**Hand-over note: jetting vehicle for a cable and pipeline contractor**

The customer uncovers and reburies cables and small pipelines on the sea bed. Their present vehicle is too weak for it. They want a work-class underwater ROV: electro-hydraulic, 75 kW, on a jetting skid. We would build six a year.

What they need:

- Work at 800 m in sea water. It goes from a sunlit deck into water at 2 °C.
- 2.5 knots ahead and 1.5 knots sideways. It must also turn on the spot and hold height over the bed.
- A jet of 30 m³/h of sea water at 10 bar, measured at the pump. The pilot must see where it strikes.
- A tool of 200 kg (weight in air) at the skid's bow, with the vehicle still floating level.
- A main camera that looks 120° to either side and 75° up and down.
- The skid must come off on deck, so that the same vehicle can take other work packages.
- If control is lost, it must stop driving and come up by itself. The pilot must still see when the main motor is off.

What it must fit:

- Their deck bay: 2.3 m long, 2.1 m wide, 2.9 m high, everything included.
- They ask for 2.0 t in air, ready to dive with the tool aboard.
- Their umbilical: 28 mm, armoured, with three cores at 3,000 V, two at 1,100 V, an earth and one optical fibre. The vehicle is lifted by it through the splash zone, so allow 3 g.

This is a premium product: a lost day at sea costs them more than a dear part.

We have saws, laser, press brake, welding, turning, milling and routing in house. Foundries, forges, moulders, extruders, coaters, electronics assemblers and the usual hydraulic and subsea suppliers are within reach.

**Design reasoning**

## What the sea and the crane ask

- **Depth.** 800 m is 8 MPa. I size dry housings for 10 MPa.
- **Lift.** I expect 2.3 t laden: 2,300 × 9.81 × 3 = 68 kN.
- **Drag.** Taking a block 1.9 × 2.0 m with a drag coefficient of 1, 2.5 knots ahead asks 0.85 kPa × 3.8 m² = 3.2 kN. Sideways at 1.5 knots asks about 1.2 kN.
- **Payload.** A steel tool of 200 kg weighs about 175 kg in water, far forward.

## Foam high, iron low, and four choices

The vehicle has three layers: foam on top, an open machinery frame, and the skid. About 1.8 m³ of syntactic foam at 400 kg/m³ lifts 1.8 × (1,025 − 400) = 1,125 kg.

| Choice | Taken | Rejected, and why |
|---|---|---|
| Place of the foam | Most on top, about 0.76 m³ low in the skid and bow | All on top: 0.76 m³ over a plan of 1.59 × 1.42 m adds 0.34 m. With the lift point raised to match, height is 2.96 m against 2.9 m |
| Level thrust | Four propellers at 45° | Two ahead and two sideways: two propellers' thrust each way, against 4 × cos 45° = 2.8 |
| Keeping water out of the drives | Oil rooms held slightly above sea pressure | Dry rooms: shaft seals rated 10 bar would face 80 bar |
| Main pump | Variable, idling at 21 bar | Fixed 100 cm³: 334 N m at 210 bar while the motor starts at the end of a long cable |

Eight lead ingots behind the skid's bow rail replace the tool when it is ashore. I estimate the centre of buoyancy 150 mm above the centre of gravity, giving up to 2,300 × 9.81 × 0.15 = 3.4 kN m of righting moment.

## Six propellers on one pump

Two vertical propellers join the four level ones. One stands 213 mm ahead of the middle and the other as far behind, so their equal thrusts act through the middle.

A propeller of 340 mm diameter and 420 mm pitch should give 2.6 kN for 100 N m at 1,050 rpm. A 45 cm³ motor gives 0.9 × 45 × 210 / 20π = 135 N m, so it drives directly.

The pump delivers 100 cm³ × 1,780 rpm = 178 L/min. Shared by four motors, that is about 940 rpm each, or 2.1 kN. Together they push 4 × 2.1 × cos 45° = 5.9 kN ahead at rest, against 3.2 kN of drag.

Thrust reverses, so the blades are symmetrical, both duct mouths are rounded alike, and two opposed 30206 taper rollers take the load. The key presses the hub with 135 N m / (15.2 × 3.6 × 55 mm³) = 45 MPa at full torque, against 185 MPa at yield. The cast spider ties bearings, duct and motor to one foot with four M12 bolts.

The pump needs 334 N m before losses; the 75 kW motor gives 402 N m.

| Other axis | Needs | Has |
|---|---|---|
| Jetting pump | 28 N m at 4,750 rpm | 30 N m from a 10 cm³ motor |
| Camera tilt | 4.4 N m with 5 kg at the window, 90 mm out | 40 N m |
| Camera pan | upright axis, so little but drag | 40 N m |

The 16 mm nozzle passes 30 m³/h at 41 m/s, a velocity pressure of 8.8 bar. A camera and lamp on a skid arm look at the bed below it.

## Oil that swells, electronics that stay dry

Spring-loaded pistons, open to the sea on one side, keep the oil rooms full. The motor and its termination box hold 20 L, which grows by about 0.9 L over 60 K. Two compensators of 105 mm bore with 70 mm of stroke left take 1.2 L.

Apart from a valve board in each oil-filled valve pack, the control electronics sit in one dry pod, 200 mm outside and 170 mm inside. At 10 MPa its hoop stress is 2 × 10 × 100² / (100² − 85²) = 72 MPa, and 77 MPa where the ends are bored to 172 mm, against about 240 MPa at yield.

Instruments draw on the 1,100 V cores, so they run with the main motor off. If telemetry stops, a relay drops the valves. The propellers' valves centre open to tank, the propellers run down and the pump idles.

## Sixty-eight kilonewtons through the roof

The umbilical's armour is potted in a 200 kN conical socket. Its block swings ±20° between two cheeks, on bushes that bear 33 MPa. Two 20 mm lift plates carry the load down: at the window, 68 kN / (2 × 20 × 176 mm) = 10 MPa. Gussets close them to a box and brace them fore and aft. Two bolted webs link the roof to the base and carry boxes, filter and compensators.

## Making six a year

| Pieces | Material | Process and what it asks |
|---|---|---|
| Frame and skid members | aluminium 6061-T6 | Box tube, sawn, jig-drilled, TIG welded; closed members need flood holes |
| Lift plates, gussets, webs | aluminium 6061-T6 | Laser-cut plate; small holes drilled |
| Buoyancy | syntactic foam | Routed from cast blocks, skinned, painted; banks bonded from slabs |
| Spiders, 36 a year | aluminium A356 | Sand cast with draft and 3 mm of stock, then milled |
| Propellers, 36 a year | aluminium A356, T6 | Investment cast; blade edges 3 mm thick |
| Ducts, saddles, fender | HDPE | Milled from pipe or sawn bar |
| Pod, compensators, boxes, manifolds | aluminium 6061-T6, anodised | Turned or milled |
| Shafts, lift block, U-bolts, lance | stainless steel 316 | Turned, milled or bent |
| Camera yoke, pack stands | aluminium 5052-H32 | Laser-cut and folded |
| Pack and junction-box lids | acrylic | Laser-cut; leaks can be seen |

Motors, pumps, valves, filters, bearings, seals, connectors, hoses and instruments are bought.

## Hoses and cables

The main pressure lines are DN25, for 6 m/s at full flow. The return is DN31 and the suction DN51. The pan unit has a rotary union and a slip ring, so no hose twists; in the camera head only the camera's cable flexes, as it tilts. Each voltage has a connector that fits no other.

## Order of building, and getting back in

1. Weld the skid and core frame; fit the skid's foam and lead; join the two with four 25 mm pins.
2. Slide in the power unit from the bow, then strap down the reservoir.
3. Dress each web on the bench and bolt it on.
4. Add valve packs, transformer, depth sensor, jetting gear, thrusters, pod and camera head.
5. Fit the lift point, connect and bleed the lines, tie down the upper foam, and trim in water.

The pod's electronics draw out on one tray with its connector cap. The return filter's bowl has 425 mm of free drop.

## Check against the brief

| Target | Verdict |
|---|---|
| Bay 2.3 × 2.1 × 2.9 m | Met: 2.02 × 1.90 × 2.62 m, and about 2.2 m long once the camera head, now 0.07 m behind the bow, has moved 0.26 m forward, with the camera turned aside on deck |
| 2.0 t laden | **Missed:** about 2.3 t, and I see no cheap way to shed 0.3 t; before release the customer must say whether their crane and umbilical may lift 2.3 t at 3 g |
| 800 m | To be tested; pod sized for 10 MPa, and cameras, lamps and sonar must be ordered for it too |
| Hot deck to 2 °C water | To be tested; the motor's oil grows 0.9 L, with room for 1.2 L |
| 2.5 and 1.5 knots | To be tested; umbilical drag is not counted, and 100 m across the flow at 2.5 knots would add some 2.9 kN, more than the 2.7 kN in hand: the customer must say how much they trail |
| Turn on the spot | To be tested; each level propeller acts 0.71 m from the centre |
| Hold height over the bed | To be tested in silt; depth alone wouldn't show the bed rise, so the depth sensor has an altimeter. It hangs on the stern bumper bar, its axis 121 mm behind the skid: level with the runners' undersides its 10° beam reaches 23 + 715 × tan 5° = 86 mm to each side, and so passes them. The vertical propellers have 2 × 2.1 = 4.2 kN against 0.13 kN of spare lift and the jet's upward push of 8.5 kg/s × 41 m/s = 0.35 kN; 0.88 m to port, that push would heel the vehicle some 5°, so the port one must press down harder |
| 30 m³/h at 10 bar | To be tested; only 2 N m of torque in hand, and the lance may lose more than the 1.2 bar left for it, which would cut the flow; if it does, the nozzle must be bored wider until the pump shows both figures |
| Sight of the jet | To be tested in silt; the camera aims at the spot, the lamp 0.18 m beside it |
| 200 kg tool, level | To be tested; about 13 kg of lift to spare. Centred on the bow's edge, 0.09 m ahead of the lead, the tool trims the bow down 2.6° (175 × 0.09 / (2,300 × 0.15)); the 12 kg trim weight must then move from bow to stern |
| Camera 120° and 75° | **Missed to the sides, up and down:** it turns ±150° and ±90°, but the bow posts and the bow thrusters' motors block most of the view beyond about 104°, and the light bar, 90 mm forward and 340 mm up, fills the upper half of the picture at 75°. Downward the skid's bow rail, 150 mm forward and 620 mm down, and the lead behind it fill the lower half. A plain yoke, its edge 50 mm forward and 131 mm up, would block the view above about 69°, so its top is cut back to 24 mm, which clears 79°, and the nose plate's tip, 205 mm up, to 45 mm, which clears 77°; at 75° these two still cover most of the picture's upper half. Before release the head must move some 0.26 m forward (0.75 × tan 30° − 0.17), ahead of the light bar, its yoke hold the camera ahead of the pan unit, and the foam outside the port bow post be moved out of the picture, until all these views are clear |
| Skid comes off | Met: four pins, four oil hoses, suction hose, one camera cable; another work package must bring its own foam |
| Stops and rises | To be tested; it rises on those same 13 kg, less the weight of any slack umbilical; split floats of 4 kg lift, rated for 1,000 m and clamped along the umbilical, carry the slack it works with, one for every 4 kg that this slack weighs in water, and the winch must take in the rest as the vehicle rises |
| Sight with motor off | Met: separate supply, 600 W for some 360 W of lamps, cameras and instruments; pan and tilt then stand still |
| Their umbilical | Met: socket for 28 mm armour, connector for all its cores and the fibre |
| 3 g lift | To be tested by proof load |
| Premium cost | Not costed |

The model doesn't show the camera's move yet: it still has the head and the foam outside the port bow post as they were. The umbilical's floats go on above the short length that it shows.

Three more weak spots stay open. Six thrusters at full speed would want 300 L/min and the jet 50 more, against the pump's 178, so they cannot all have it; with the jet on, the level four share 128 L/min and push 3.0 kN, too little for 2.5 knots, so the customer must say how fast they jet. Full vertical thrust acts about 75 mm from the centre of gravity and trims the vehicle by some 7°; the pair must move those 75 mm toward that centre. In fresh water three ingots must come off, and the tool must be that much lighter; the bow then floats some 10° high (3 × 22 kg × 0.94 m against 2,230 kg × 0.15 m). If the customer dives there, added foam amidships must give that lift instead.

design.py (build123d, millimetres) builds the pieces and their assembly, and ends with product, the parts list, where each made piece names the folder of its shop programs. Its other words: bodies: what moves as one, the first standing still; joins: how the copies of a body hold; joints: a tree, each at 0 in the pose drawn; stops: copies that meet at the end of a range; springs: their two ends; cables: drawn only; order: each copy with the way it comes from, and how far; show: about six seconds of the product at work; yearly: how many are made in a year; spec: the ratings, loads, sizes and flows of such a product; drives: what moves each axis; tools: tool points with their payload; balances: it walks, flies, swims or balances. Part 1 of 6:

FILE: design.py
"""The bow is at -x, the port side at -y."""

import math
from collections import defaultdict, namedtuple
from contextlib import contextmanager
from functools import cache

from build123d import *


X, Y, Z = Vector(1, 0, 0), Vector(0, 1, 0), Vector(0, 0, 1)
SIDES = (-1, 1)
PORT, STARBOARD = SIDES
FOOT = (Align.CENTER, Align.CENTER, Align.MIN)
COARSE = {3: 0.5, 4: 0.7, 5: 0.8, 6: 1, 8: 1.25, 10: 1.5, 12: 1.75, 16: 2, 20: 2.5}
CLEAR = {3: 3.4, 4: 4.5, 5: 5.5, 6: 6.6, 8: 9, 10: 11, 12: 13.5, 16: 17.5, 20: 22}
LEAD_IN = 1

# ISO 228 pipe threads and the connectors' fine threads: major diameter, pitch, length in a port
Thread = namedtuple("Thread", "d pitch length")
G18, G14, G12, G34 = Thread(9.73, 0.907, 10), Thread(13.16, 1.337, 14), Thread(20.96, 1.814, 16), Thread(26.44, 1.814, 18)
G1, G2 = Thread(33.25, 2.309, 20), Thread(59.61, 2.309, 22)
SIGNAL, POWER, CAVITY = Thread(20, 1.5, 14), Thread(32, 1.5, 16), Thread(27, 2, 19)
STUD_GAP = 3  # a fitting stops this far short of its port's thread
SPOT_D, LAND_D, SKIM = 28, 16, 0.3  # the spot face of a G1/4 port, the bare land of an earth stud, and their depth in a flat face
EARTH_SCREW, EARTH_THREAD = 6, 11
SAE_32, SAE_51 = (30.2, 58.7), (42.9, 77.8)  # screws of the SAE J518 flanges 1 1/4 and 2

# Stock hollow sections: width, height and wall
Box3 = namedtuple("Box3", "w h wall")
RAIL, BEAM, GUARD, BRACE = Box3(60, 80, 12), Box3(60, 60, 10), Box3(40, 80, 6), Box3(50, 40, 6)
SKID, RUNNER = Box3(50, 50, 8), Box3(100, 50, 10)
FLOOD_D, FLOOD_IN = 10, 80  # flood holes and their distance from a member's end

# Skid
SKID_TOP, SKID_BOW, SKID_NEAR, SKID_FAR = 520, -1025, -940, 725
SKID_BAY = 320
KEEL_X, SLOPE_ANGLE = -560, 35
KNEE_RUN = 70
SKID_STERN_POSTS = (-725, -305, 410)
FENDER_T, FENDER_H, FENDER_SCREWS, FENDER_PITCH = 15, 55, 7, 265
PAD_Y, PAD_LENGTH, PAD_PITCH = -835, 150, 80
PIN_Y, PIN_D, PIN_HEAD = 650, 25, 45
ANODE_Y, ANODE_DROP = (-432, -30, 372), 6
LEAD_Y, LEAD_FITTED = (-455, 0, 455), [(-1, 0)]  # stations for trim lead at the stern, the middle one also at the bow; the end and station of those that are filled
INGOT, INGOTS, INGOT_PITCH, INGOT_BOLT = (126, 215, 80), 8, 130, 12  # the lead that stands in for the payload, behind the skid's bow rail
INGOT_Y = [INGOT_PITCH * (k - (INGOTS - 1) / 2) for k in range(INGOTS)]
MODULE_FLOOR, MODULE_Y, MODULE_DEPTH, MODULE_H = 115, -775, 270, 385
SMALL_MODULE, LARGE_MODULE = (-290, -140), (-135, 245)
MODULE_TIE = 110
BELLY_STERN, BELLY_W, BELLY_H, BELLY_TIE = 645, 440, 365, 120  # three modules side by side in the skid
BELLY_L, KEEL_L, WING_L = 670, 1120, 255  # the outer two and the keel's wing leave a well under each vertical thruster, and the middle one passes between the jets
CHIN_NOSE, CHIN_HEEL, CHIN_W = -885, -640, 380  # two raked slabs on the keel module's bow
BELLY_Y = [(BELLY_W + 2) * k + 30 for k in (-1, 0, 1)]

# Core frame
HALF_WIDTH, POST_X = 750, 675
POST_Y = HALF_WIDTH - BEAM.w / 2
GUARD_Y = HALF_WIDTH - GUARD.w / 2
DECK = SKID_TOP + RAIL.h
ROOF = 1345
FOAM_FLOOR = ROOF + BEAM.h
SPINE_Y = 280
BAY = POST_X - BEAM.w / 2
BASE_STERN = 775
BOW_RAIL, STERN_RAIL_FROM = (-875, -350), 380
LIGHT_BAR_X, LIGHT_BAR_Z = -945, 1520
BUMPER_X, BUMPER_Z = 870, 795
BRACE_X, BRACE_ANGLE = 745, 30
PLATE_T, GUSSET_T = 12, 20
WEB_IN = SPINE_Y + BEAM.w / 2
WEB_OUT = WEB_IN + PLATE_T
WEB_X = {PORT: (-385, 315), STARBOARD: (-385, 385)}
WEB_HEEL = 85  # the starboard web's corner is cut off to clear an anode's nut
WEB_BOLT, WEB_FOOT_BOLTS, WEB_HEAD_BOLTS = 16, (-360, -130, 0, 180, 235), (-360, -130, 0, 130, 290)  # the bolts carry the vehicle and its load at 3 g
HOSE_WAYS = {PORT: ((-345, -70), (-20, 275)), STARBOARD: ((95, 345), (-345, 45))}  # a low one under the line block and a tall one behind the pack
BASE_ANODES = (-520, 365)

# Lift point
LIFT_GAP, LIFT_PLATE_T, CHEEK_T = 150, 20, 20
LIFT_TOP, CHEEK_FOOT, CHEEK_SHOULDER, CHEEK_TOP = 2100, 1975, 2290, 2560
CHEEK_W, CHEEK_TIP = 340, 130
LIFT_BOLTS = [(y, z) for y in (-110, 110) for z in (2005, 2065)]
BLOCK_FLOOR, BLOCK_H, BLOCK_W = 2170, 160, 120
BLOCK_PLAY, PIVOT_H, SWING_ARM, SWING = 1, 120, 75, 20  # the block swings athwartships until its stop screws meet the ends of their slots
TRUNNION_D, TRUNNION_SEAT, SHACKLE_Z, SHACKLE_D = 44, 15, 2500, 33
BUSH_D, BUSH_BORE, BUSH_FLANGE, BUSH_FLANGE_T, END_FLOAT = 52, 44.2, 64, 3, 0.3  # the trunnions' bushes run in sea water, and bear 33 MPa at 3 g
LIFT_NECK, LIFT_TOE, LIFT_HEEL, LIFT_KNEE = SPINE_Y - BEAM.w / 2, -330, 105, 200  # the gussets that brace the lift plates fore and aft
UMBILICAL_D, RESTRICTOR_H, RESTRICTOR_SCREWS = 28, 290, (55, 44)

# Buoyancy
FOAM_H, FOAM_CORNER, FOAM_EDGE = 555, 30, 25
END_CORNER, END_EDGE, MODULE_CORNER, MODULE_EDGE = 18, 12, 10, 6
INNER_SLAB, OUTER_SLAB = 280, 288
BOW_BANK, BOW_LEG, BOW_SOFFIT = (-815, -355), -630, 290
STERN_BANK, STERN_SHOULDER, LIFT_WELL = (45, 770), 70, 110
ARCH_X, ARCH_R, ARCH_SPRING = 507, 130, 155
END_W, STERN_T, BOW_T, BOW_H = 460, 175, 160, 400
ARCH_MODULE_W, WELL_W, WELL_H, WELL_T, WELL_BOLT_Y, WELL_BOLT_Z = 250, 450, 525, 275, 155, 260  # modules between the vertical thrusters
SHORT_SLAB, GAP_L, GAP_T, BOW_TIE_X = 195, 225, 150, -420  # the starboard thruster stands aft, so the foam on that side lies forward
NOSE_MODULE, NOSE_Y, NOSE_BOLT_Y = (530, 400, 320), 455, 70  # two modules over the payload, under the bow thrusters' wash
END_BOLT_Z, END_GRIP = 355, 140
TIE_D, TIE_HOLE, TIE_Y, TIE_X, TIE_SINK, SINK_D = 16, 20, 480, 325, 30, 60
INSERT_D, INSERT_L, GLUE_GAP = 40, 70, 0.4
UPRIGHT_W, UPRIGHT_H, UPRIGHT_T, UPRIGHT_BOLT_Z, UPRIGHT_SINK = 400, 585, 150, 880, 35
PILLAR_D, PILLAR_H, PILLAR_EYE, GUARD_ROD_D, GUARD_ROD_PAST = 36, 115, 95, 16, 30
FLOAT_D, FLOAT_SEAT, FLOAT_GRIP, BOSS_D, BOSS_H, FLOAT_POST_H = 230, 112, 100, 30, 22, 88
SKID_FLOAT_X, DECK_FLOAT_X = 462, -295

# Thruster: z along the shaft from the propeller's plane toward the motor, x toward the foot
THRUSTER_X, THRUSTER_Y, VECTOR_ANGLE = 490, 520, 45
VERTICAL_X, VERTICAL_Z = -213, 1435  # the port one; the starboard one stands as far aft, so that the pair thrusts through the middle
DUCT_R, THROAT_R, DUCT_Z, MOUTH_R, LIP = 195, 173, (-70, 85), 12, 4
PROP_R, BLADES, HUB_D, HUB_Z, BLADE_EDGE, ROOT_FILLET = 170, 3, 80, (-48, 25), 3, 3
# A pitch of 420 gives 2.6 kN for 100 N m at 1050 rpm; that bends each blade's root (2900 mm3) with 22 MPa.
# The motor's 135 N m press the key on the hub with 45 MPa either way; the casting is treated to T6, and yields at 185.
BLADE_Z, HUB_CORE_END = -2, 12  # the hub is cast hollow from the nose so far
BLADE_ROWS = [(28, 25, 20, 31), (70, 31, 23, 22), (120, 43, 24, 13), (175, 65, 25, 6)]  # radius, half width, half rise, thickness
HUB_BORE, JOURNAL, COLLAR_D, NOSE_THREAD, SHAFT_NOSE = 28, 30, 38, 20, HUB_Z[0] - 50
KEY_W, KEY_H, KEY_L, KEY_SEAT, KEY_Z = 8, 7, 63, 4, -9  # DIN 6885 A
BEARING_OD, BEARING_T, CONE_W, CUP_W = 62, 17.25, 16, 14  # 30206
CONE_SEAT, CUP_SEAT = JOURNAL + 0.02, BEARING_OD - 0.03  # m6 and P7
SEAL_D, SEAL_W = 40, 6  # a circlip parts the two seals, and grease passes its gap into the room between their lips
CLIP_GROOVE, CLIP_SLOT, CLIP_T = 65, 2.15, 2  # DIN 472 62 x 2
SHIM_BORE, SHIM_T = 50, 1  # DIN 988; its thickness is chosen for an end play of 0.02 to 0.05
VALVE_CORD, SMALL_CORD, NECK_CORD, LARGE_CORD = 2, 2.5, 3, 4
RING_SEAT_H, RING_LEAD = 3.2, 0.5  # the recess for an O-ring round the plain pilot of a bought motor or pump
RETAINER_D, RETAINER_Z, RETAINER_PCD, RETAINER_SINK = 100, (27, 47), 82, 7
CUPS = (57, 108)  # backs of the two bearing cups
MOTOR_FACE, PILOT_D, PILOT_L, MOTOR_PCD, MOTOR_FLANGE, MOTOR_END = 130, 100, 9, 125, 14, 285  # ISO 3019-2 100 B4
SHOULDER_BORE, BARREL_R, PARTING, STOCK = 54, 75, 100, 3
VANES, VANE_NOSE, VANE_R, VANE_STEP, VANE_T, PEDESTAL_T = 3, 38, 172.9, 88, 16, 24
DUCT_SCREWS = (48, 64)
FOOT_R, FOOT_T, FOOT_W, FOOT_Z = 198, 18, 110, (90, 170)
HAUNCH_TOE, HAUNCH_NOSE, HAUNCH_T = 110, 66, 52  # behind the duct the pedestal flares into the foot
FOOT_SCREWS = [(y, z) for y in (-38, 38) for z in (106, 152)]
FEED_FLAT, FEED_Z, FEED_W = 77, 114, 30
CAN_D, CAN_H, CAN_WALL, CAN_FLANGE, CAN_BORE, CAN_PCD, CAN_SEAT_R = 220, 190, 5, 6, 176, 194, 116
CAP_TIP, CAP_ROOM, CAP_BORE = HUB_Z[0] - 73, 28, 42
# SAE J744 shaft ends, 13 teeth 16/32 and 14 teeth 12/24: involutes of 30 degrees to ANSI B92.1, flat root, side fit
Involute = namedtuple("Involute", "teeth module major minor socket_major socket_minor")
SAE_B, SAE_C = Involute(13, 25.4 / 16, 22.2, 18.5, 22.8, 19.05), Involute(14, 25.4 / 12, 31.75, 26.8, 32.5, 27.5)
SPLINE_ANGLE, SPLINE_PLAY, SPLINE_DEPTH = 30, 0.06, 24  # a socket's space is wider than the tooth by the play
MOTOR_PORT_Y, MOTOR_DRAIN_X = 24, -32
THRUSTER_Z = ROOF - FOOT_R

# Power unit
HPU_Z, HPU_D, HPU_LENGTH, HPU_SADDLES = 800, 340, 640, (120, 520)
BELL_L, BELL_FLANGE, BELL_D, BELL_BORE, BELL_SPIGOT, BELL_PCD, BELL_FLANGE_T = 130, 290, 200, 127, 230, 260, 18
PUMP_BOLTS, PUMP_FLANGE, PUMP_L = 114.5, 20, 270  # SAE C four-bolt flange
COUPLING_D, COUPLING_Z, COUPLING_FLOAT = 56, (15, 104), 1  # it stands clear of the pump shaft's shoulder
TRANSFORMER_X, TRANSFORMER_Y, TRANSFORMER_BOLTS = 530, 520, (150, 240)

# Saddles and U-bolts: what they hold, the rod, the height under it, the saddle's thickness, the member below
Cradle = namedtuple("Cradle", "d rod under t member")
MOTOR_CRADLE, POD_CRADLE, SMALL_CRADLE = Cradle(HPU_D, 16, HPU_Z - HPU_D / 2 - DECK, 50, RAIL.h), Cradle(200, 12, 25, 40, BEAM.h), Cradle(125, 10, 12, 30, PLATE_T)
RESERVOIR_CRADLE = POD_CRADLE._replace(member=RAIL.h)

# Spring compensators
Comp = namedtuple("Comp", "d bore length stroke reserve screw spring wire coils free")  # reserve: the stroke left as it stands, filled cold
# The reservoir holds 5 L at 0.3 to 0.6 bar, each compensator 1 L at 0.42 to 0.84 bar; the wire bears 320 and 410 MPa at most.
# Two compensators serve the 20 L of the motor and its termination box, which grow by 0.9 L over 60 K and shrink by 0.45 L when deep and cold.
RESERVOIR = Comp(200, 170, 620, 220, 80, 6, 156, 12, 19, 760)
COMPENSATOR = Comp(125, 105, 360, 120, 70, 5, 90, 7.5, 16, 415)
COMP_CAP, COMP_SPIGOT, PISTON_L, PISTON_CROWN, PISTON_PLAY = 14, 16, 50, 30, 0.8
# A piston is of its tube's metal, so heat and water leave its play alone. It rides on two PTFE guide rings, behind a scraper, and seals by a PTFE slipper
# on an O-ring that is squeezed by an eighth: about 35 N of friction in a compensator, whose spring gives 360 N at least.
GUIDE_T, GUIDE_W, GUIDE_PLAY, GUIDES_Z, SCRAPER_Z, SLIPPER_T, SEAL_GROOVE = 1.55, 4, 0.15, (5, 37), 45, 1.8, 5.3
ROD_D, ROD_SCREW, CAGE_GAP, STOP_D, STOP_SCREWS = 16, 10, 2, 44, 32  # the rod guides the piston, shows the level and cages the spring
RESERVOIR_X, COMP_X, COMP_TOP, COMP_STRAPS = -520, (-270, 235), 1260, (140, 300)

# Valve packs: x along the row of valves, the ports face -y; packs, line blocks and boxes stand as given to port, and end for end to starboard
PACK_X, PACK_Y, PACK_Z = 102, 625, 715
PACK_L, PACK_W, MANIFOLD_H, COVER_H, COVER_WALL, PACK_CORNER = 420, 150, 125, 100, 16, 8
STATIONS = [48 * (k - 3.5) for k in range(8)]
VALVE_Y, TANK_Y, TANK_D, PRESSURE_Y, PRESSURE_D, WAY_D = -22, -8, 30, 25, 25, 10
TANK_Z, A_Z, PRESSURE_Z, B_Z = 24, 55, 77, 99
# A stepped four-way cavity M27 x 2: each O-ring meets only its own land, behind a lead-in of 30 degrees
CAVITY_MOUTH, CAVITY_LANDS, LAND_L = 29, [(23, 92), (21.5, 70), (20, 48)], 8  # each land's bore and top
MOUTH_ENTRY = 30.4  # the neck's lead-in starts wider than its O-ring stands on the valve
PACK_SCREWS = [(x, s * (PACK_W - COVER_WALL) / 2) for x in (-192, -96, 0, 96, 192) for s in SIDES]
STAND_L, STAND_T, STAND_SCREWS, STAND_BOLTS = 340, 8, (288, 70), 260
COVER_PORT_Z, COVER_PORT_Y = 60, 30
GASKET_T, GASKET_GAP, LID_T, HV_LID_T = 1.5, 1.25, 20, 10  # the acrylic bears 4 MPa when a vent valve opens
VALVE_BOARD, VALVE_BOARD_Y, BOARD_T, BOARD_CORNER, STANDOFF_H = (280, 54), 29, 1.6, 2, 10
VALVE_BOARD_HOLES = [(x, -22) for x in (-120, -60, 0, 60, 120)] + [(x, 22) for x in (-120, 0, 120)]
VALVE_OUTPUTS, VALVE_INLET = [(30 * (k - 3.5), -20) for k in range(len(STATIONS))], (126, 0)  # the board's plugs
GAUGE_X, GAUGE_Z, GAUGE_D, GAUGE_ARM_T, GAUGE_SCREWS = 331, 206, 100, 8, [(196, 22), (196, 68)]
GAUGE_NECK, GAUGE_BACK = 26, [(s * 18, s * 18) for s in SIDES]  # its port passes the arm, and two screws hold its back
LINE_X, LINE_Z, LINE_L, LINE_SIDE, LINE_H, LINE_PITCH, LINE_SCREWS = -200, 850, 300, 40, 50, 30, 180
FILTER_X, FILTER_Z, FILTER_SCREWS = 35, 1275, 56
RETURN_FILTER_X, RETURN_FILTER_Z = 745, 1240  # in the open stern, behind the motor: its bowl has 425 of free drop

# Oil-filled boxes on the webs: z outward from the web
JB_X, JB_Z, JB_L, JB_W, JB_H, JB_WALL, JB_FLOOR = 20, 1110, 264, 240, 80, 18, 18
JB_PORT_Z, JB_BLEED_Z, JB_PORTS, HV_PORTS, JB_MOUNT_Y, TERMINAL_SCREWS = 38, 64, (-80, -40, 0, 40, 80), (-50, 50), 70, 190
JB_SCREWS = [(x * (JB_L - JB_WALL) / 6, y * (JB_W - JB_WALL) / 6) for x in (-3, -1, 1, 3) for y in (-3, -1, 1, 3) if 3 in (abs(x), abs(y))]
BOX_EARTH_Y, LID_EAR, LID_FILL_Y = 60, 26, -70
SENSOR_Y, SENSOR_BOX, SENSOR_SCREWS = 230, (116, 136, 58), 80  # before the bumper bar, where its altimeter sees down past the skid

# Electronics pod
POD_D, POD_BORE, POD_SEAT, POD_L, POD_CAP, POD_SPIGOT, POD_PCD, POD_END_Y = 200, 170, 172, 800, 20, 22, 186, 330
POD_PORTS = [(x, y) for y in (-10, 26) for x in (-54, -18, 18, 54)] + [(36, 57)]
POD_VENT, POD_ANODE, POD_PROBE = (0, 60), (0, -58), (48, -58)
TRAY_T, TRAY_W, TRAY_L, TRAY_Y, TRAY_TAB, TRAY_SCREWS = 4, 152, 700, -33, (76, -74), [(-22, -62), (22, -62)]  # the tray's edges slide in the bore
CONTROL_BOARD, CONTROL_BOARD_Z = (130, 180), 200
CONTROL_BOARD_HOLES = [(x, y) for x in (-60, 60) for y in (-85, 0, 85)]
CONTROL_PLUGS = {"thruster pack": (-44, 80), "tool pack": (-22, 80), "lamps": (2, 80), "junction box": (36, 80), "depth sensor": (54, 60), "zoom camera": (-8, 24), "nozzle camera": (20, 24),
                 "pilot camera": (50, 24), "supply": (-40, -80), "multiplexer": (4, -82), "gyro compass": (40, -82), "water probe": (55, -12)}
POD_MODULES = {"Multiplexer": (345, (110, 90, 45)), "Gyro compass": (445, (90, 90, 60)), "Power supply": (610, (115, 215, 50))}
MODULE_SCREWS, MODULE_LEADS = 60, {"": 0, " feed": 36, " sonar": 18, " zoom": -16, " pilot": -31, " nozzle": -46}

# Camera head and bow instruments
PAN_X, TILT_Z, NOSE_W, PAN_L, PAN_NOSE = -875, 1140, 160, 160, 80
ROTARY_D, ROTARY_L, ROTARY_PCD, ROTARY_SHAFT, ROTARY_NOSE, ROTARY_SHAFT_PCD = 90, 95, 72, 40, 20, 26
YOKE_T, YOKE_W, YOKE_Y, CRADLE_T, CRADLE_W = 6, 100, 68, 4, 70
YOKE_LIP = 24  # the yoke's top reaches only so far forward, clear of the middle of the picture at 75 degrees up
CAMERA_D, CAMERA_L, CAMERA_BASE, CAMERA_SCREWS = 72, 180, 42, 40
LAMP_Y, FIXED_CAMERA_Y, SONAR_Y, INSTRUMENT_DROP = (-560, -240, 240, 560), -400, 400, 85
HEAD_LAMP_Y = -50  # it hangs under the cradle and looks where the camera does
ARM_X, ARM_Z, ARM_W, ARM_RAKE, NOZZLE_CAMERA_Y, NOZZLE_LAMP_Y = -505, 492, 50, 20, -860, -700  # an arm in the skid aims a camera and a lamp at the bed under the nozzle

# Jetting pump, its suction and its lance
JET_X, JET_Y, JET_Z, JET_D, JET_INLET, JET_OUTLET = 420, -872, 660, 250, -55, 100
BED_T, BED_X, BED_Y, JET_BOLTS = 8, (290, 480), (-930, -760), [(x, y) for x in (380, 460) for y in (-900, -790)]
ELBOW_X, ELBOW_D, ELBOW_R, ELBOW_TOP = 637, 84, 55, 735
HOSE_D, TAIL_D, TAIL_L, CLIP_W = 63, 51, 55, 20
STRAINER_D, STRAINER_H, STRAINER_Z, SCREEN_T, DISC_T, STRAINER_NECK = 225, 275, 1295, 1, 16, 30
SLOT_W, SLOT_L, SLOT_COLUMNS, SLOT_ROWS, SLOT_PITCH = 2, 60, 36, 3, 74
BRACKET_T, BRACKET_W, BRACKET_BOLTS, BRACKET_SCREWS = 8, 60, (1195, 1250), 140
LANCE_D, LANCE_WALL, LANCE_R, LANCE_Y, LANCE_Z = 30, 2, 60, -945, 700
LANCE_PATH = [(JET_X - JET_OUTLET + 25, LANCE_Y, LANCE_Z), (-150, LANCE_Y, LANCE_Z), (-270, -880, 570), (-420, -880, 570), (-420, -880, 170)]
NOZZLE_D, NOZZLE_L, NOZZLE_BORE, NOZZLE_SOCKET = 38, 60, 16, 15
STAY_T, STAY_W, STAY_FOOT, STAYS, STAY_BOLT_Y = 8, 45, 58, {"Upright stay": (-100, 0), "Raked stay": (25, 135)}, -930


# ---------------------------------------------------------------- features

Drill = namedtuple("Drill", "at along d depth major pitch thread sink", defaults=(0, 0, 0, 0))


def plain(at, along, d, depth, sink=0):
    """A drilled hole, of full diameter to depth; sink is the diameter of a countersink."""
    return Drill(Vector(at), Vector(along), d, depth, sink=sink)


def tapped(at, along, size, length=None, through=0):
    """A tapped hole for a metric size or a Thread; through is the thickness of a wall that it passes."""
    major, pitch, length = size if isinstance(size, Thread) else (size, COARSE[size], length)
    length = through + 2 * pitch if through else length
    return Drill(Vector(at), Vector(along), round(major - pitch + 0.01, 1), round(length + 3 * pitch, 1), major, pitch, length)


def bleed_holes(at, along, wall):
    """The port by which an oil room is filled and bled."""
    return [tapped(at, along, G18), plain(at, along, 5, wall + 1)]


def earth_hole(at, along, through=0):
    return tapped(at, along, EARTH_SCREW, EARTH_THREAD, through)


def sided(side, x):
    """Where something stands that is at x to port: the starboard side is laid out end for end."""
    return -side * x


def facing(origin, z_dir, x_dir=None):
    return Location(Plane(origin=origin, x_dir=x_dir, z_dir=z_dir))


def polar(radius, angle, z=0):
    return Vector(radius * math.cos(math.radians(angle)), radius * math.sin(math.radians(angle)), z)


def bolt_circle(d, count, z=0, first=45):
    return [polar(d / 2, first + 360 * k / count, z) for k in range(count)]


def corners(length, width):
    return [(sx * length / 2, sy * width / 2) for sx in SIDES for sy in SIDES]


def barrel(d, z0, z1, mode=Mode.ADD):
    with Locations((0, 0, min(z0, z1))):
        Cylinder(d / 2, abs(z1 - z0), align=FOOT, mode=mode)


def brick(xs, ys, zs, mode=Mode.ADD):
    with Locations((min(xs), min(ys), min(zs))):
        Box(*(abs(b - a) for a, b in (xs, ys, zs)), align=Align.MIN, mode=mode)


def hexagon(flats, z0, z1, mode=Mode.ADD):
    with BuildSketch(Plane.XY.offset(z0)) as section:
        RegularPolygon(flats / 2, 6, major_radius=False)
    add(Solid.extrude(section.sketch.face(), Z * (z1 - z0)), mode=mode)


def outline(points):
    """A face through (u, v) corners; a third number rounds that corner."""
    with BuildSketch() as shape:
        Polygon(*[p[:2] for p in points], align=None)
        for u, v, radius in [p for p in points if len(p) > 2]:
            fillet(shape.vertices().sort_by_distance((u, v, 0))[0], radius)
    return shape.sketch


def revolved(points, mode=Mode.ADD):
    """Revolves (radius, z) corners about z."""
    revolve(Plane.XZ * outline(points), axis=Axis.Z, mode=mode)


Fold = namedtuple("Fold", "points t radius")  # (y, z) corners of a sheet's centre line, its thickness, the inside radius


def bent(fold, width):
    """A folded strip, centred on x."""
    with BuildSketch(Plane.YZ) as section:
        with BuildLine():
            FilletPolyline(*fold.points, radius=fold.radius + fold.t / 2)
        trace(line_width=fold.t)
    extrude(section.sketch, amount=width / 2, both=True)


def drill(holes):
    """Cuts the holes of a table, each with its drill's point; threads are plain at the major diameter."""
    cutters = []
    for h in holes:
        r = h.d / 2
        mouth = [(h.major / 2, -1), (h.major / 2, h.thread), (r, h.thread)] if h.major else [(h.sink / 2, 0), (r, h.sink / 2 - r)] if h.sink else [(r, -1)]
        side = Face(Wire.make_polygon([(u, 0, v) for u, v in [(0, mouth[0][1]), *mouth, (r, h.depth), (0, h.depth + 0.6 * r)]]))
        cutters.append(facing(h.at, h.along) * Solid.revolve(side, 360, Axis.Z))
    if cutters:
        add(cutters, mode=Mode.SUBTRACT)


def spot_faces(holes, d):
    """Flat seats round holes whose mouths lie under the surface."""
    with Locations(*[facing(h.at, -h.along) for h in holes]):
        barrel(d, 0, d / 2, Mode.SUBTRACT)


def groove(root, width, z):
    revolved([(root / 2, z - width / 2), (root, z - width / 2), (root, z + width / 2), (root / 2, z + width / 2)], Mode.SUBTRACT)


def gland(bore, cord, z):
    """The groove in a spigot for an O-ring that is squeezed by a fifth in that bore."""
    groove(bore - 1.6 * cord, 1.2 * cord, z)


def ring_seat(pilot):
    """The bore in which an O-ring is squeezed by a fifth on that plain pilot."""
    return pilot + 1.6 * SMALL_CORD


def pilot_mouth(pilot, face):
    """(radius, z) corners from a pilot bore out to its face, through the seat of its O-ring."""
    seat = ring_seat(pilot) / 2
    return [(pilot / 2, face - RING_SEAT_H), (seat, face - RING_SEAT_H), (seat, face - RING_LEAD), (seat + RING_LEAD, face)]


def spline_flanks(spline, socket=False, points=3):
    """Points on each flank of a shaft's teeth, or of a socket's spaces, in order round the axis."""
    def involute(angle):
        return math.tan(angle) - angle

    pitch_d, pressure = spline.teeth * spline.module, math.radians(SPLINE_ANGLE)
    width, base = math.pi * spline.module / 2 + SPLINE_PLAY * socket, pitch_d * math.cos(pressure)
    minor, major = (spline.socket_minor, spline.socket_major) if socket else (spline.minor, spline.major)
    diameters = [minor + (major - minor) * k / (points - 1) for k in range(points)]
    flank = [(d / 2, math.degrees(width / pitch_d + involute(pressure) - involute(math.acos(base / d)))) for d in diameters]
    return [[polar(r, 360 * k / spline.teeth + s * half) for r, half in flank[::-s]] for k in range(spline.teeth) for s in SIDES]


def splined(spline, z0, z1, socket=False):
    flanks = spline_flanks(spline, socket)
    with BuildSketch() as section:
        with BuildLine():
            for flank, following in zip(flanks, flanks[1:] + flanks[:1]):
                ThreePointArc(*flank)
                RadiusArc(flank[-1], following[0], -flank[-1].length)
        make_face()
    extrude(Plane.XY.offset(z0) * section.sketch, amount=z1 - z0, dir=Z, mode=Mode.SUBTRACT if socket else Mode.ADD)


# ---------------------------------------------------------------- frame and skid members

# A member lies along x from a to b; its ends are mitred about z. Free ends are deburred and left open, to flood and drain.
# The mounts are the holes that must match another frame: they are drilled after welding, from one jig for the skid pins and one for the webs.
Member = namedtuple("Member", "section a b holes start end mounts", defaults=((), 0, 0, ()))


def upright_holes(section, stations, d, y=0):
    return [plain((x, y, section.h / 2), -Z, d, section.h + 1) for x in stations]


def cross_holes(section, stations, d, z=0):
    return [plain((x, -section.w / 2, z), Y, d, section.w + 1) for x in stations]


def flood_holes(section, a, b):
    """Through the underside, so that a closed member floods and drains."""
    stations = (a + FLOOD_IN, b - FLOOD_IN) if b - a > 4 * FLOOD_IN else ((a + b) / 2,)
    return [plain((x, 0, -section.h / 2), Z, FLOOD_D, section.wall + 1) for x in stations]


def closed(section, a, b, holes=(), start=0, end=0):
    return Member(section, a, b, [*holes, *flood_holes(section, a, b)], start, end)


def lying(section, a, b, holes=(), mounts=()):
    """A level member that is welded shut: near each end one side wall has a hole at its foot for the water and one at its head for the air."""
    level = section.h / 2 - section.wall - FLOOD_D / 2 - 1
    floods = [plain((x, section.w / 2, s * level), -Y, FLOOD_D, section.wall + 1) for x in (a + FLOOD_IN, b - FLOOD_IN) for s in SIDES]
    return Member(section, a, b, [*holes, *floods], mounts=mounts)


def legs(cradle, middle=0):
    return [middle + s * (cradle.d + cradle.rod) / 2 for s in SIDES]


def member(m):
    with BuildPart() as tube:
        with BuildSketch(Plane.YZ.offset(m.a - m.section.w)):
            Rectangle(m.section.w, m.section.h)
            Rectangle(m.section.w - 2 * m.section.wall, m.section.h - 2 * m.section.wall, mode=Mode.SUBTRACT)
        extrude(amount=m.b - m.a + 2 * m.section.w)
        split(bisect_by=Plane((m.a, 0, 0), z_dir=polar(1, -m.start)))
        split(bisect_by=Plane((m.b, 0, 0), z_dir=-polar(1, -m.end)))
        drill([*m.holes, *m.mounts])
    return tube.part


SKID_STERN = POST_X + SKID.w / 2
SKID_ACROSS = (SKID_NEAR + SKID.w / 2, SKID_FAR - SKID.w / 2)
SKID_UNDER = SKID_TOP - SKID.h
SLOPE = math.radians(SLOPE_ANGLE)
KEEL_CENTRE = KEEL_X + RUNNER.w / 2 * math.tan(SLOPE / 2)  # where the centre lines of runner and slope meet
SLOPE_HEAD = SKID_BOW + SKID.w
FENDER_MIDDLE = (SKID_BOW + SKID_STERN) / 2
FENDER_STATIONS = [FENDER_MIDDLE + FENDER_PITCH * (k - (FENDER_SCREWS - 1) / 2) for k in range(FENDER_SCREWS)]
PAD_STATIONS = [PAD_Y + s * PAD_PITCH / 2 for s in SIDES]
MODULE_TIES = [sum(SMALL_MODULE) / 2, *(sum(LARGE_MODULE) / 2 + s * MODULE_TIE for s in SIDES)]
BUMPER_END = BUMPER_X + GUARD.w / 2
LIGHT_BAR_FACE = LIGHT_BAR_X - GUARD.w / 2

SKID_PORT_RAIL = Member(SKID, SKID_BOW, SKID_STERN, [tapped((x, -SKID.w / 2, 0), Y, 6, through=SKID.wall) for x in FENDER_STATIONS]
                        + upright_holes(SKID, [x for x, _ in STAYS.values()], CLEAR[8], STAY_BOLT_Y - SKID_NEAR) + upright_holes(SKID, [SKID_FLOAT_X], 14))
SKID_STARBOARD_RAIL = Member(SKID, SKID_BOW, SKID_STERN)
SKID_CROSS_RAIL = lying(SKID, *SKID_ACROSS, upright_holes(SKID, PAD_STATIONS, CLEAR[6]) + cross_holes(SKID, [y + s * INGOT_PITCH / 4 for y in INGOT_Y for s in SIDES], CLEAR[INGOT_BOLT]))
SKID_PIN_RAIL = lying(SKID, *SKID_ACROSS, mounts=upright_holes(SKID, (-PIN_Y, PIN_Y), PIN_D))
SKID_FLOOR_RAIL = lying(SKID, *SKID_ACROSS, upright_holes(SKID, [y + s * BELLY_TIE for y in BELLY_Y for s in SIDES], CLEAR[TIE_D]) + cross_holes(SKID, ANODE_Y, CLEAR[10], -ANODE_DROP))
SKID_RUNNER = Member(RUNNER, KEEL_CENTRE, SKID_STERN, start=SLOPE_ANGLE / 2)
SKID_SLOPE = closed(RUNNER, -(KEEL_CENTRE - SLOPE_HEAD) / math.cos(SLOPE), 0, start=-SLOPE_ANGLE, end=-SLOPE_ANGLE / 2)
SKID_BOW_POST = Member(SKID, round((KEEL_X - SLOPE_HEAD) * math.tan(SLOPE)) - 5, SKID_UNDER)
SKID_POST = closed(SKID, RUNNER.w, SKID_UNDER)
SKID_KNEE = closed(SKID, 0, KNEE_RUN * math.sqrt(2), start=-45, end=45)
MODULE_BEARER = lying(RUNNER, -SKID_BAY + SKID.w / 2, SKID_BAY - SKID.w / 2, upright_holes(RUNNER, MODULE_TIES, CLEAR[TIE_D]))

BASE_SIDE_RAIL = Member(RAIL, -POST_X - BEAM.w / 2, BASE_STERN, cross_holes(RAIL, [sided(side, PACK_X) + s * STAND_BOLTS / 2 for side in SIDES for s in SIDES], CLEAR[10]))
BASE_CROSS_RAIL = lying(RAIL, RAIL.w / 2 - POST_Y, POST_Y - RAIL.w / 2, cross_holes(RAIL, LEAD_Y, CLEAR[10]) + cross_holes(RAIL, [side * NOSE_Y + s * NOSE_BOLT_Y for side in SIDES for s in SIDES], CLEAR[TIE_D]),
                        upright_holes(RAIL, (-PIN_Y, PIN_Y), PIN_D))
BASE_INNER_RAIL = lying(RAIL, -BAY, BAY, cross_holes(RAIL, BASE_ANODES, CLEAR[10]) + upright_holes(RAIL, legs(RESERVOIR_CRADLE, RESERVOIR_X), CLEAR[RESERVOIR_CRADLE.rod]),
                        cross_holes(RAIL, WEB_FOOT_BOLTS, CLEAR[WEB_BOLT]))
MOTOR_BEARER = lying(RAIL, RAIL.w / 2 - SPINE_Y, SPINE_Y - RAIL.w / 2, upright_holes(RAIL, legs(MOTOR_CRADLE), CLEAR[MOTOR_CRADLE.rod]))
BAY_BEARER = lying(RAIL, WEB_IN, POST_Y - RAIL.w / 2, upright_holes(RAIL, [TRANSFORMER_Y + s * TRANSFORMER_BOLTS[1] / 2 for s in SIDES], CLEAR[10]))
BOW_POST = closed(BEAM, DECK, ROOF, cross_holes(BEAM, [UPRIGHT_BOLT_Z], CLEAR[TIE_D]))
STERN_POST = closed(BEAM, DECK, ROOF, cross_holes(BEAM, BRACKET_BOLTS, CLEAR[8]))
TOP_BEAM = lying(BEAM, GUARD.w - HALF_WIDTH, HALF_WIDTH - GUARD.w, upright_holes(BEAM, (-TIE_Y, TIE_Y), CLEAR[TIE_D]))
SPINE_RAIL = lying(BEAM, -BAY, BAY, upright_holes(BEAM, (BOW_TIE_X, TIE_X), CLEAR[TIE_D]) + upright_holes(BEAM, legs(POD_CRADLE, ARCH_X), CLEAR[POD_CRADLE.rod]), cross_holes(BEAM, WEB_HEAD_BOLTS, CLEAR[WEB_BOLT]))
BOW_SIDE_RAIL = Member(GUARD, *BOW_RAIL)
STERN_SIDE_RAIL = Member(GUARD, STERN_RAIL_FROM, POST_X + BEAM.w / 2)
BOW_STEP = closed(GUARD, ROOF + GUARD.h, LIGHT_BAR_Z - GUARD.h / 2)
BOW_STUB = Member(GUARD, LIGHT_BAR_FACE, BOW_RAIL[0] + GUARD.h)
LIGHT_BAR = lying(GUARD, GUARD.w - HALF_WIDTH, HALF_WIDTH - GUARD.w, cross_holes(GUARD, (*LAMP_Y, FIXED_CAMERA_Y, SONAR_Y), CLEAR[10]))
BUMPER_STUB = Member(GUARD, POST_X + BEAM.w / 2, BUMPER_END)
BUMPER_BAR = lying(GUARD, GUARD.w - HALF_WIDTH, HALF_WIDTH - GUARD.w, cross_holes(GUARD, [SENSOR_Y + s * SENSOR_SCREWS / 2 for s in SIDES], CLEAR[10]))
BUMPER_BRACE = closed(BRACE, 0, (BUMPER_Z - GUARD.h / 2 - DECK) / math.cos(math.radians(BRACE_ANGLE)), start=-BRACE_ANGLE, end=-BRACE_ANGLE)
FILTER_STUB = closed(BRACE, POST_X + BEAM.w / 2, RETURN_FILTER_X)


@cache
def make_skid_port_rail():
    return member(SKID_PORT_RAIL)


@cache
def make_skid_starboard_rail():
    return member(SKID_STARBOARD_RAIL)


@cache
def make_skid_cross_rail():
    return member(SKID_CROSS_RAIL)


@cache
def make_skid_pin_rail():
    return member(SKID_PIN_RAIL)


@cache
def make_skid_floor_rail():
    return member(SKID_FLOOR_RAIL)


@cache
def make_skid_runner():
    return member(SKID_RUNNER)


@cache
def make_skid_slope():
    return member(SKID_SLOPE)


@cache
def make_skid_bow_post():
    return member(SKID_BOW_POST)


@cache
def make_skid_post():
    return member(SKID_POST)


@cache
def make_skid_knee():
    return member(SKID_KNEE)


@cache
def make_module_bearer():
    return member(MODULE_BEARER)


@cache
def make_base_side_rail():
    return member(BASE_SIDE_RAIL)


@cache
def make_base_cross_rail():
    return member(BASE_CROSS_RAIL)


@cache
def make_base_inner_rail():
    return member(BASE_INNER_RAIL)


@cache
def make_motor_bearer():
    return member(MOTOR_BEARER)


@cache
def make_bay_bearer():
    return member(BAY_BEARER)


@cache
def make_bow_post():
    return member(BOW_POST)


@cache
def make_stern_post():
    return member(STERN_POST)


@cache
def make_top_beam():
    return member(TOP_BEAM)


@cache
def make_spine_rail():
    return member(SPINE_RAIL)


@cache
def make_bow_side_rail():
    return member(BOW_SIDE_RAIL)


@cache
def make_stern_side_rail():
    return member(STERN_SIDE_RAIL)


@cache
def make_bow_step():
    return member(BOW_STEP)


@cache
def make_bow_stub():
    return member(BOW_STUB)


@cache
def make_light_bar():
    return member(LIGHT_BAR)


@cache
def make_bumper_stub():
    return member(BUMPER_STUB)


@cache
def make_bumper_bar():
    return member(BUMPER_BAR)


@cache
def make_bumper_brace():
    return member(BUMPER_BRACE)


@cache
def make_filter_stub():
    return member(FILTER_STUB)


def plate(points, t, holes=(), windows=()):
    """A flat plate on z = 0: its outline, its round holes (x, y, d) and its windows."""
    with BuildPart() as flat:
        with BuildSketch():
            add(outline(points))
            for x, y, d in holes:
                with Locations((x, y)):
                    Circle(d / 2, mode=Mode.SUBTRACT)
            for window in windows:
                add(outline(window), mode=Mode.SUBTRACT)
        extrude(amount=t, dir=Z)
    return flat.part


def oblong(xs, ys, radius):
    return [(xs[0], ys[0], radius), (xs[1], ys[0], radius), (xs[1], ys[1], radius), (xs[0], ys[1], radius)]


def centred(length, width, radius):
    return oblong((-length / 2, length / 2), (-width / 2, width / 2), radius)


def foot_screws(sx, sy):
    """Where the foot screws of a corner thruster stand, in plan."""
    shaft, across = polar(1, -VECTOR_ANGLE), polar(1, 90 - VECTOR_ANGLE)
    spots = [Vector(THRUSTER_X, THRUSTER_Y) + shaft * z + across * y for y, z in FOOT_SCREWS]
    return [(sx * p.X, sy * p.Y) for p in spots]


@cache
def make_thruster_gusset():
    reach, cut = 170, 110
    return plate([(BAY, WEB_IN), (BAY, THRUSTER_Y + 10), (BAY - reach + cut, THRUSTER_Y + 10, 20), (BAY - reach, THRUSTER_Y + 10 - cut, 20), (BAY - reach, WEB_IN)],
                 GUSSET_T, [(x, y, CLEAR[12]) for x, y in foot_screws(1, 1)])


@cache
def make_thruster_bracket():  # stands on the spine behind the web, and takes a vertical thruster's moment
    root, tip, top = FOOT_W / 2 + 30, FOOT_W / 2 + 5, VERTICAL_Z + FOOT_Z[1]
    return plate([(-root, FOAM_FLOOR), (root, FOAM_FLOOR), (tip, top, 15), (-tip, top, 15)], GUSSET_T, [(y, VERTICAL_Z + z, CLEAR[12]) for y, z in FOOT_SCREWS])


@cache
def make_nose_plate():
    root, tip = -POST_X - BEAM.w / 2 - PAN_X, -ROTARY_D / 2
    return plate([(root, -NOSE_W / 2), (root, NOSE_W / 2), (tip, -tip, 25), (tip, tip, 25)], PLATE_T,
                 [(0, 0, ROTARY_SHAFT + 4), *((p.X, p.Y, CLEAR[6]) for p in bolt_circle(ROTARY_PCD, 4))])


@cache
def make_lift_plate():
    half, holes = LIFT_NECK, LIFT_BOLTS + [(s * WELL_BOLT_Y, FOAM_FLOOR + WELL_BOLT_Z) for s in SIDES]
    return plate([(-half, ROOF), (half, ROOF), (half, FOAM_FLOOR), (CHEEK_W / 2, LIFT_TOP, 20), (-CHEEK_W / 2, LIFT_TOP, 20), (-half, FOAM_FLOOR)], LIFT_PLATE_T,
                 [(y, z, CLEAR[16]) for y, z in holes], [oblong((-110, 110), (FOAM_FLOOR + 50, CHEEK_FOOT - 60), 60)])


LIFT_SLOPE = Vector(0, CHEEK_W / 2 - LIFT_NECK, LIFT_TOP - FOAM_FLOOR)  # the lift plates' starboard edge
GUSSET_TOP = round(LIFT_SLOPE.length) - 20
GUSSET_EARTH = [earth_hole((0, y, 0), Z, PLATE_T) for y in (LIFT_KNEE / 2, GUSSET_TOP - 50)]  # the frame's earth studs, in bare metal


@cache
def make_lift_gusset():
    half, top, toe = LIFT_GAP / 2, GUSSET_TOP, 20
    with BuildPart() as gusset:
        add(plate([(LIFT_TOE, 0), (LIFT_HEEL, 0), (LIFT_HEEL, toe, 10), (half, LIFT_KNEE, 100), (half, top, 10), (-half, top, 10), (-half, LIFT_KNEE, 100), (-half - 55, LIFT_KNEE / 2, 100), (LIFT_TOE, toe, 10)],
                  PLATE_T, windows=[oblong((-35, 35), (LIFT_KNEE + 60, LIFT_KNEE + 240), 30)]))
        drill(GUSSET_EARTH)
    return gusset.part


@cache
def make_filter_plate():
    return plate(oblong((-55, 55), (RETURN_FILTER_Z - 50, FOAM_FLOOR - 2), 10), PLATE_T, [(s * FILTER_SCREWS / 2, RETURN_FILTER_Z, CLEAR[8]) for s in SIDES])


@cache
def make_camera_arm():  # its y runs to port
    root, tip = -SKID_NEAR - SKID.w / 2, -NOZZLE_LAMP_Y - ARM_W / 2
    return plate([(-ARM_W / 2, root), (-ARM_W / 2, tip, 10), (ARM_W / 2, tip, 10), (ARM_W / 2, root)], PLATE_T, [(0, -y, CLEAR[10]) for y in (NOZZLE_CAMERA_Y, NOZZLE_LAMP_Y)])


PIVOT_Z, SWING_SCREW, SWING_HEAD = BLOCK_FLOOR + PIVOT_H, 12, 18


@cache
def make_lift_cheek():
    end = polar(SWING_ARM, SWING - 90)
    slot = oblong((-end.X - SWING_HEAD / 2, end.X + SWING_HEAD / 2), (PIVOT_Z - SWING_ARM - SWING_HEAD / 2 - 2, PIVOT_Z + end.Y + SWING_HEAD / 2 + 2), 8)
    with BuildPart() as cheek:
        add(plate([(-CHEEK_W / 2, CHEEK_FOOT, 15), (CHEEK_W / 2, CHEEK_FOOT, 15), (CHEEK_W / 2, CHEEK_SHOULDER, 200), (CHEEK_TIP / 2, CHEEK_TOP, 30), (-CHEEK_TIP / 2, CHEEK_TOP, 30),
                   (-CHEEK_W / 2, CHEEK_SHOULDER, 200)], CHEEK_T, [(y, z, CLEAR[16]) for y, z in LIFT_BOLTS] + [(0, PIVOT_Z, BUSH_D), (0, SHACKLE_Z, SHACKLE_D)], [slot]))
        chamfer(cheek.edges().filter_by(GeomType.CIRCLE).filter_by(lambda e: abs(e.radius - BUSH_D / 2) < 0.01).sort_by(Axis.Z)[-1], LEAD_IN)
    return cheek.part


@cache
def make_trunnion_bush():  # pressed in from outside; its flange takes the block's end thrust, so that no stainless rubs on a cheek
    r, bore, top, c = BUSH_D / 2 + 0.045, BUSH_BORE / 2, CHEEK_T + BUSH_FLANGE_T, LEAD_IN
    with BuildPart() as bush:
        revolved([(bore, 0), (r - c, 0), (r, c), (r, CHEEK_T), (BUSH_FLANGE / 2, CHEEK_T), (BUSH_FLANGE / 2, top), (bore + c, top), (bore, top - c)])
    return bush.part


BLOCK_L = LIFT_GAP - 2 * BLOCK_PLAY
BLOCK_BORE, ARMOUR_D, ARMOUR_DEPTH, ARMOUR_L, ARMOUR_CONE = 36, 80, 95, 135, (31, 68)  # the seat of the conical socket for the umbilical's armour
BLOCK_TOP_HOLES = [tapped((sx * RESTRICTOR_SCREWS[0], sy * RESTRICTOR_SCREWS[1], BLOCK_H), -Z, 8, 18) for sx in SIDES for sy in SIDES]
BLOCK_SIDE_HOLES = [h for s in SIDES for h in (tapped((s * (BLOCK_L / 2 - TRUNNION_SEAT), 0, PIVOT_H), -s * X, 20, 26), tapped((s * BLOCK_L / 2, 0, PIVOT_H - SWING_ARM), -s * X, SWING_SCREW, 23))]
BLOCK_LOCK = [tapped((0, BLOCK_W / 2, ARMOUR_DEPTH / 2), -Y, 10, through=(BLOCK_W - ARMOUR_D) / 2)]  # keeps the socket in when the umbilical is slack

BLOCK_EARTH = [earth_hole((s * BLOCK_L / 4, BLOCK_W / 2, ARMOUR_DEPTH), -Y) for s in SIDES]  # for the armour's tail and the strap across the pivot
TRUNNION_L = TRUNNION_SEAT + BLOCK_PLAY + CHEEK_T + BUSH_FLANGE_T + END_FLOAT


@cache
def make_termination_block():
    with BuildPart() as block:
        Box(BLOCK_L, BLOCK_W, BLOCK_H, align=FOOT)
        barrel(BLOCK_BORE, 0, BLOCK_H, Mode.SUBTRACT)
        barrel(ARMOUR_D, 0, ARMOUR_DEPTH, Mode.SUBTRACT)
        with Locations(*[facing((s * BLOCK_L / 2, 0, PIVOT_H), -s * X) for s in SIDES]):
            barrel(TRUNNION_D, 0, TRUNNION_SEAT, Mode.SUBTRACT)
        drill(BLOCK_TOP_HOLES + BLOCK_SIDE_HOLES + BLOCK_LOCK + BLOCK_EARTH)
    return block.part


@cache
def make_trunnion():
    r, bore, c = TRUNNION_D / 2 - 0.04, CLEAR[20] / 2, LEAD_IN
    with BuildPart() as sleeve:
        revolved([(bore, 0), (r - c, 0), (r, c), (r, TRUNNION_L), (bore, TRUNNION_L)])
    return sleeve.part


def web(side):
    """The bolted web that ties the lift beam to the base and carries the boxes, drawn in x and z."""
    horn, ear, window = FOOT_W / 2 + 15, VERTICAL_Z + FOOT_Z[1] + 5, 30
    (fore, aft), thruster = WEB_X[side], sided(side, VERTICAL_X)
    heel = [(aft, SKID_TOP + 5, 10)] if side == PORT else [(aft - WEB_HEEL, SKID_TOP + 5, 10), (aft, SKID_TOP + 5 + WEB_HEEL, 10)]
    edge = [(fore, SKID_TOP + 5, 10), *heel, (aft, FOAM_FLOOR - 5, 10), (thruster + horn + 40, FOAM_FLOOR - 5, 30), (thruster + horn, ear, 15),
            (thruster - horn, ear, 15), (thruster - horn - 40, FOAM_FLOOR - 5, 30), (fore, FOAM_FLOOR - 5, 10)]
    holes = [(x, SKID_TOP + RAIL.h / 2, CLEAR[WEB_BOLT]) for x in WEB_FOOT_BOLTS] + [(x, ROOF + BEAM.h / 2, CLEAR[WEB_BOLT]) for x in WEB_HEAD_BOLTS]
    holes += [(thruster + y, VERTICAL_Z + z, CLEAR[12]) for y, z in FOOT_SCREWS]
    holes += [(sided(side, JB_X) + x, JB_Z + z, CLEAR[8]) for x, z in corners(JB_L - JB_WALL, 2 * JB_MOUNT_Y)]
    holes += [(x, COMP_TOP - z, CLEAR[SMALL_CRADLE.rod]) for middle in COMP_X for x in legs(SMALL_CRADLE, middle) for z in COMP_STRAPS]
    holes += [(FILTER_X + s * FILTER_SCREWS / 2, FILTER_Z, CLEAR[8]) for s in SIDES if side == PORT] + [(sided(side, LINE_X) + s * LINE_SCREWS / 2, LINE_Z, CLEAR[8]) for s in SIDES]
    ways = [oblong(xs, (DECK + 20, top), window) for xs, top in zip(HOSE_WAYS[side], (LINE_Z - 35, LINE_Z + 60))]
    return plate(edge, PLATE_T, holes, ways)


@cache
def make_port_web():
    return web(PORT)


@cache
def make_starboard_web():
    return web(STARBOARD)


@cache
def make_pump_bed():
    return plate(oblong(BED_X, BED_Y, 10), BED_T, [(x, y, CLEAR[10]) for x, y in JET_BOLTS])


COUNTERSINK_5, COUNTERSINK_6 = 11.2, 13.5  # ISO 10642 M5 and M6
FENDER_HOLES = [plain((x, FENDER_H / 2 - SKID.h / 2, FENDER_T), -Z, CLEAR[6], FENDER_T + 1, COUNTERSINK_6) for x in FENDER_STATIONS]
PAD_HOLES = [plain((y, 0, FENDER_T), -Z, CLEAR[6], FENDER_T + 1, COUNTERSINK_6) for y in PAD_STATIONS]
PAD_ENDS = (PAD_Y - PAD_LENGTH / 2, PAD_Y + PAD_LENGTH / 2)


def strip(ends, holes):
    with BuildPart() as bar:
        brick(ends, (-FENDER_H / 2, FENDER_H / 2), (0, FENDER_T))
        drill(holes)
    return bar.part


@cache
def make_fender():
    return strip((SKID_BOW, SKID_STERN), FENDER_HOLES)


@cache
def make_wear_pad():
    return strip(PAD_ENDS, PAD_HOLES)


PIN_GRIP, PIN_THREAD, PIN_HEAD_H = RAIL.h + SKID.h, 20, 12
PIN_END = -PIN_GRIP - 33
PIN_HOLES = [plain((s * PIN_HEAD / 2, 0, PIN_HEAD_H / 2), -s * X, 6, 12) for s in SIDES]  # for a pin spanner


@cache
def make_skid_pin():
    r, shoulder = PIN_D / 2 - 0.25, 4 - PIN_GRIP
    with BuildPart() as pin:
        revolved([(0, PIN_HEAD_H), (PIN_HEAD / 2 - LEAD_IN, PIN_HEAD_H), (PIN_HEAD / 2, PIN_HEAD_H - LEAD_IN), (PIN_HEAD / 2, 0), (r, 0), (r, shoulder + 4), (PIN_THREAD / 2, shoulder),
                  (PIN_THREAD / 2, PIN_END + 2), (PIN_THREAD / 2 - 2, PIN_END), (0, PIN_END)])
        drill(PIN_HOLES)
    return pin.part


def float_hole(height):
    return [tapped((0, 0, height), -Z, 12, 24, through=height if height < 30 else 0)]


def float_seat(height):
    with BuildPart() as seat:
        Cylinder(BOSS_D / 2, height, align=FOOT)
        chamfer(seat.edges().sort_by(Axis.Z)[-1], LEAD_IN)
        drill(float_hole(height))
    return seat.part


@cache
def make_float_boss():
    return float_seat(BOSS_H)


@cache
def make_float_post():
    return float_seat(FLOAT_POST_H)


# ---------------------------------------------------------------- buoyancy
# With its 1800 litres and its oil the vehicle weighs 2.11 t, and 2.3 t with the payload's lead. So laden it floats level with about 13 kg to spare, its centre of buoyancy 150 over its centre of gravity.
# That rights it with 3.4 kN m. The vertical thrusters stand one forward and one aft, so their joint thrust passes within 75 of the centre of gravity and trims it by 3 degrees at half thrust and 7 at full.
# Each bank is bonded from slabs, drawn in x and z from the foam's underside, y across the slab.

BOW_OUTLINE = [(BOW_BANK[0], 0), (BOW_LEG, 0), (BOW_LEG, BOW_SOFFIT, ARCH_R), (BOW_BANK[1], BOW_SOFFIT), (BOW_BANK[1], FOAM_H, FOAM_CORNER), (BOW_BANK[0], FOAM_H, FOAM_CORNER)]


def full_outline(aft, shoulder):
    return outline([(BOW_BANK[0], 0), (aft, 0), (aft, FOAM_H, shoulder), (BOW_BANK[0], FOAM_H, FOAM_CORNER)])


ARCH_TOP, SHORT_FRONT = ARCH_SPRING + ARCH_R, sided(STARBOARD, BOW_BANK[1])
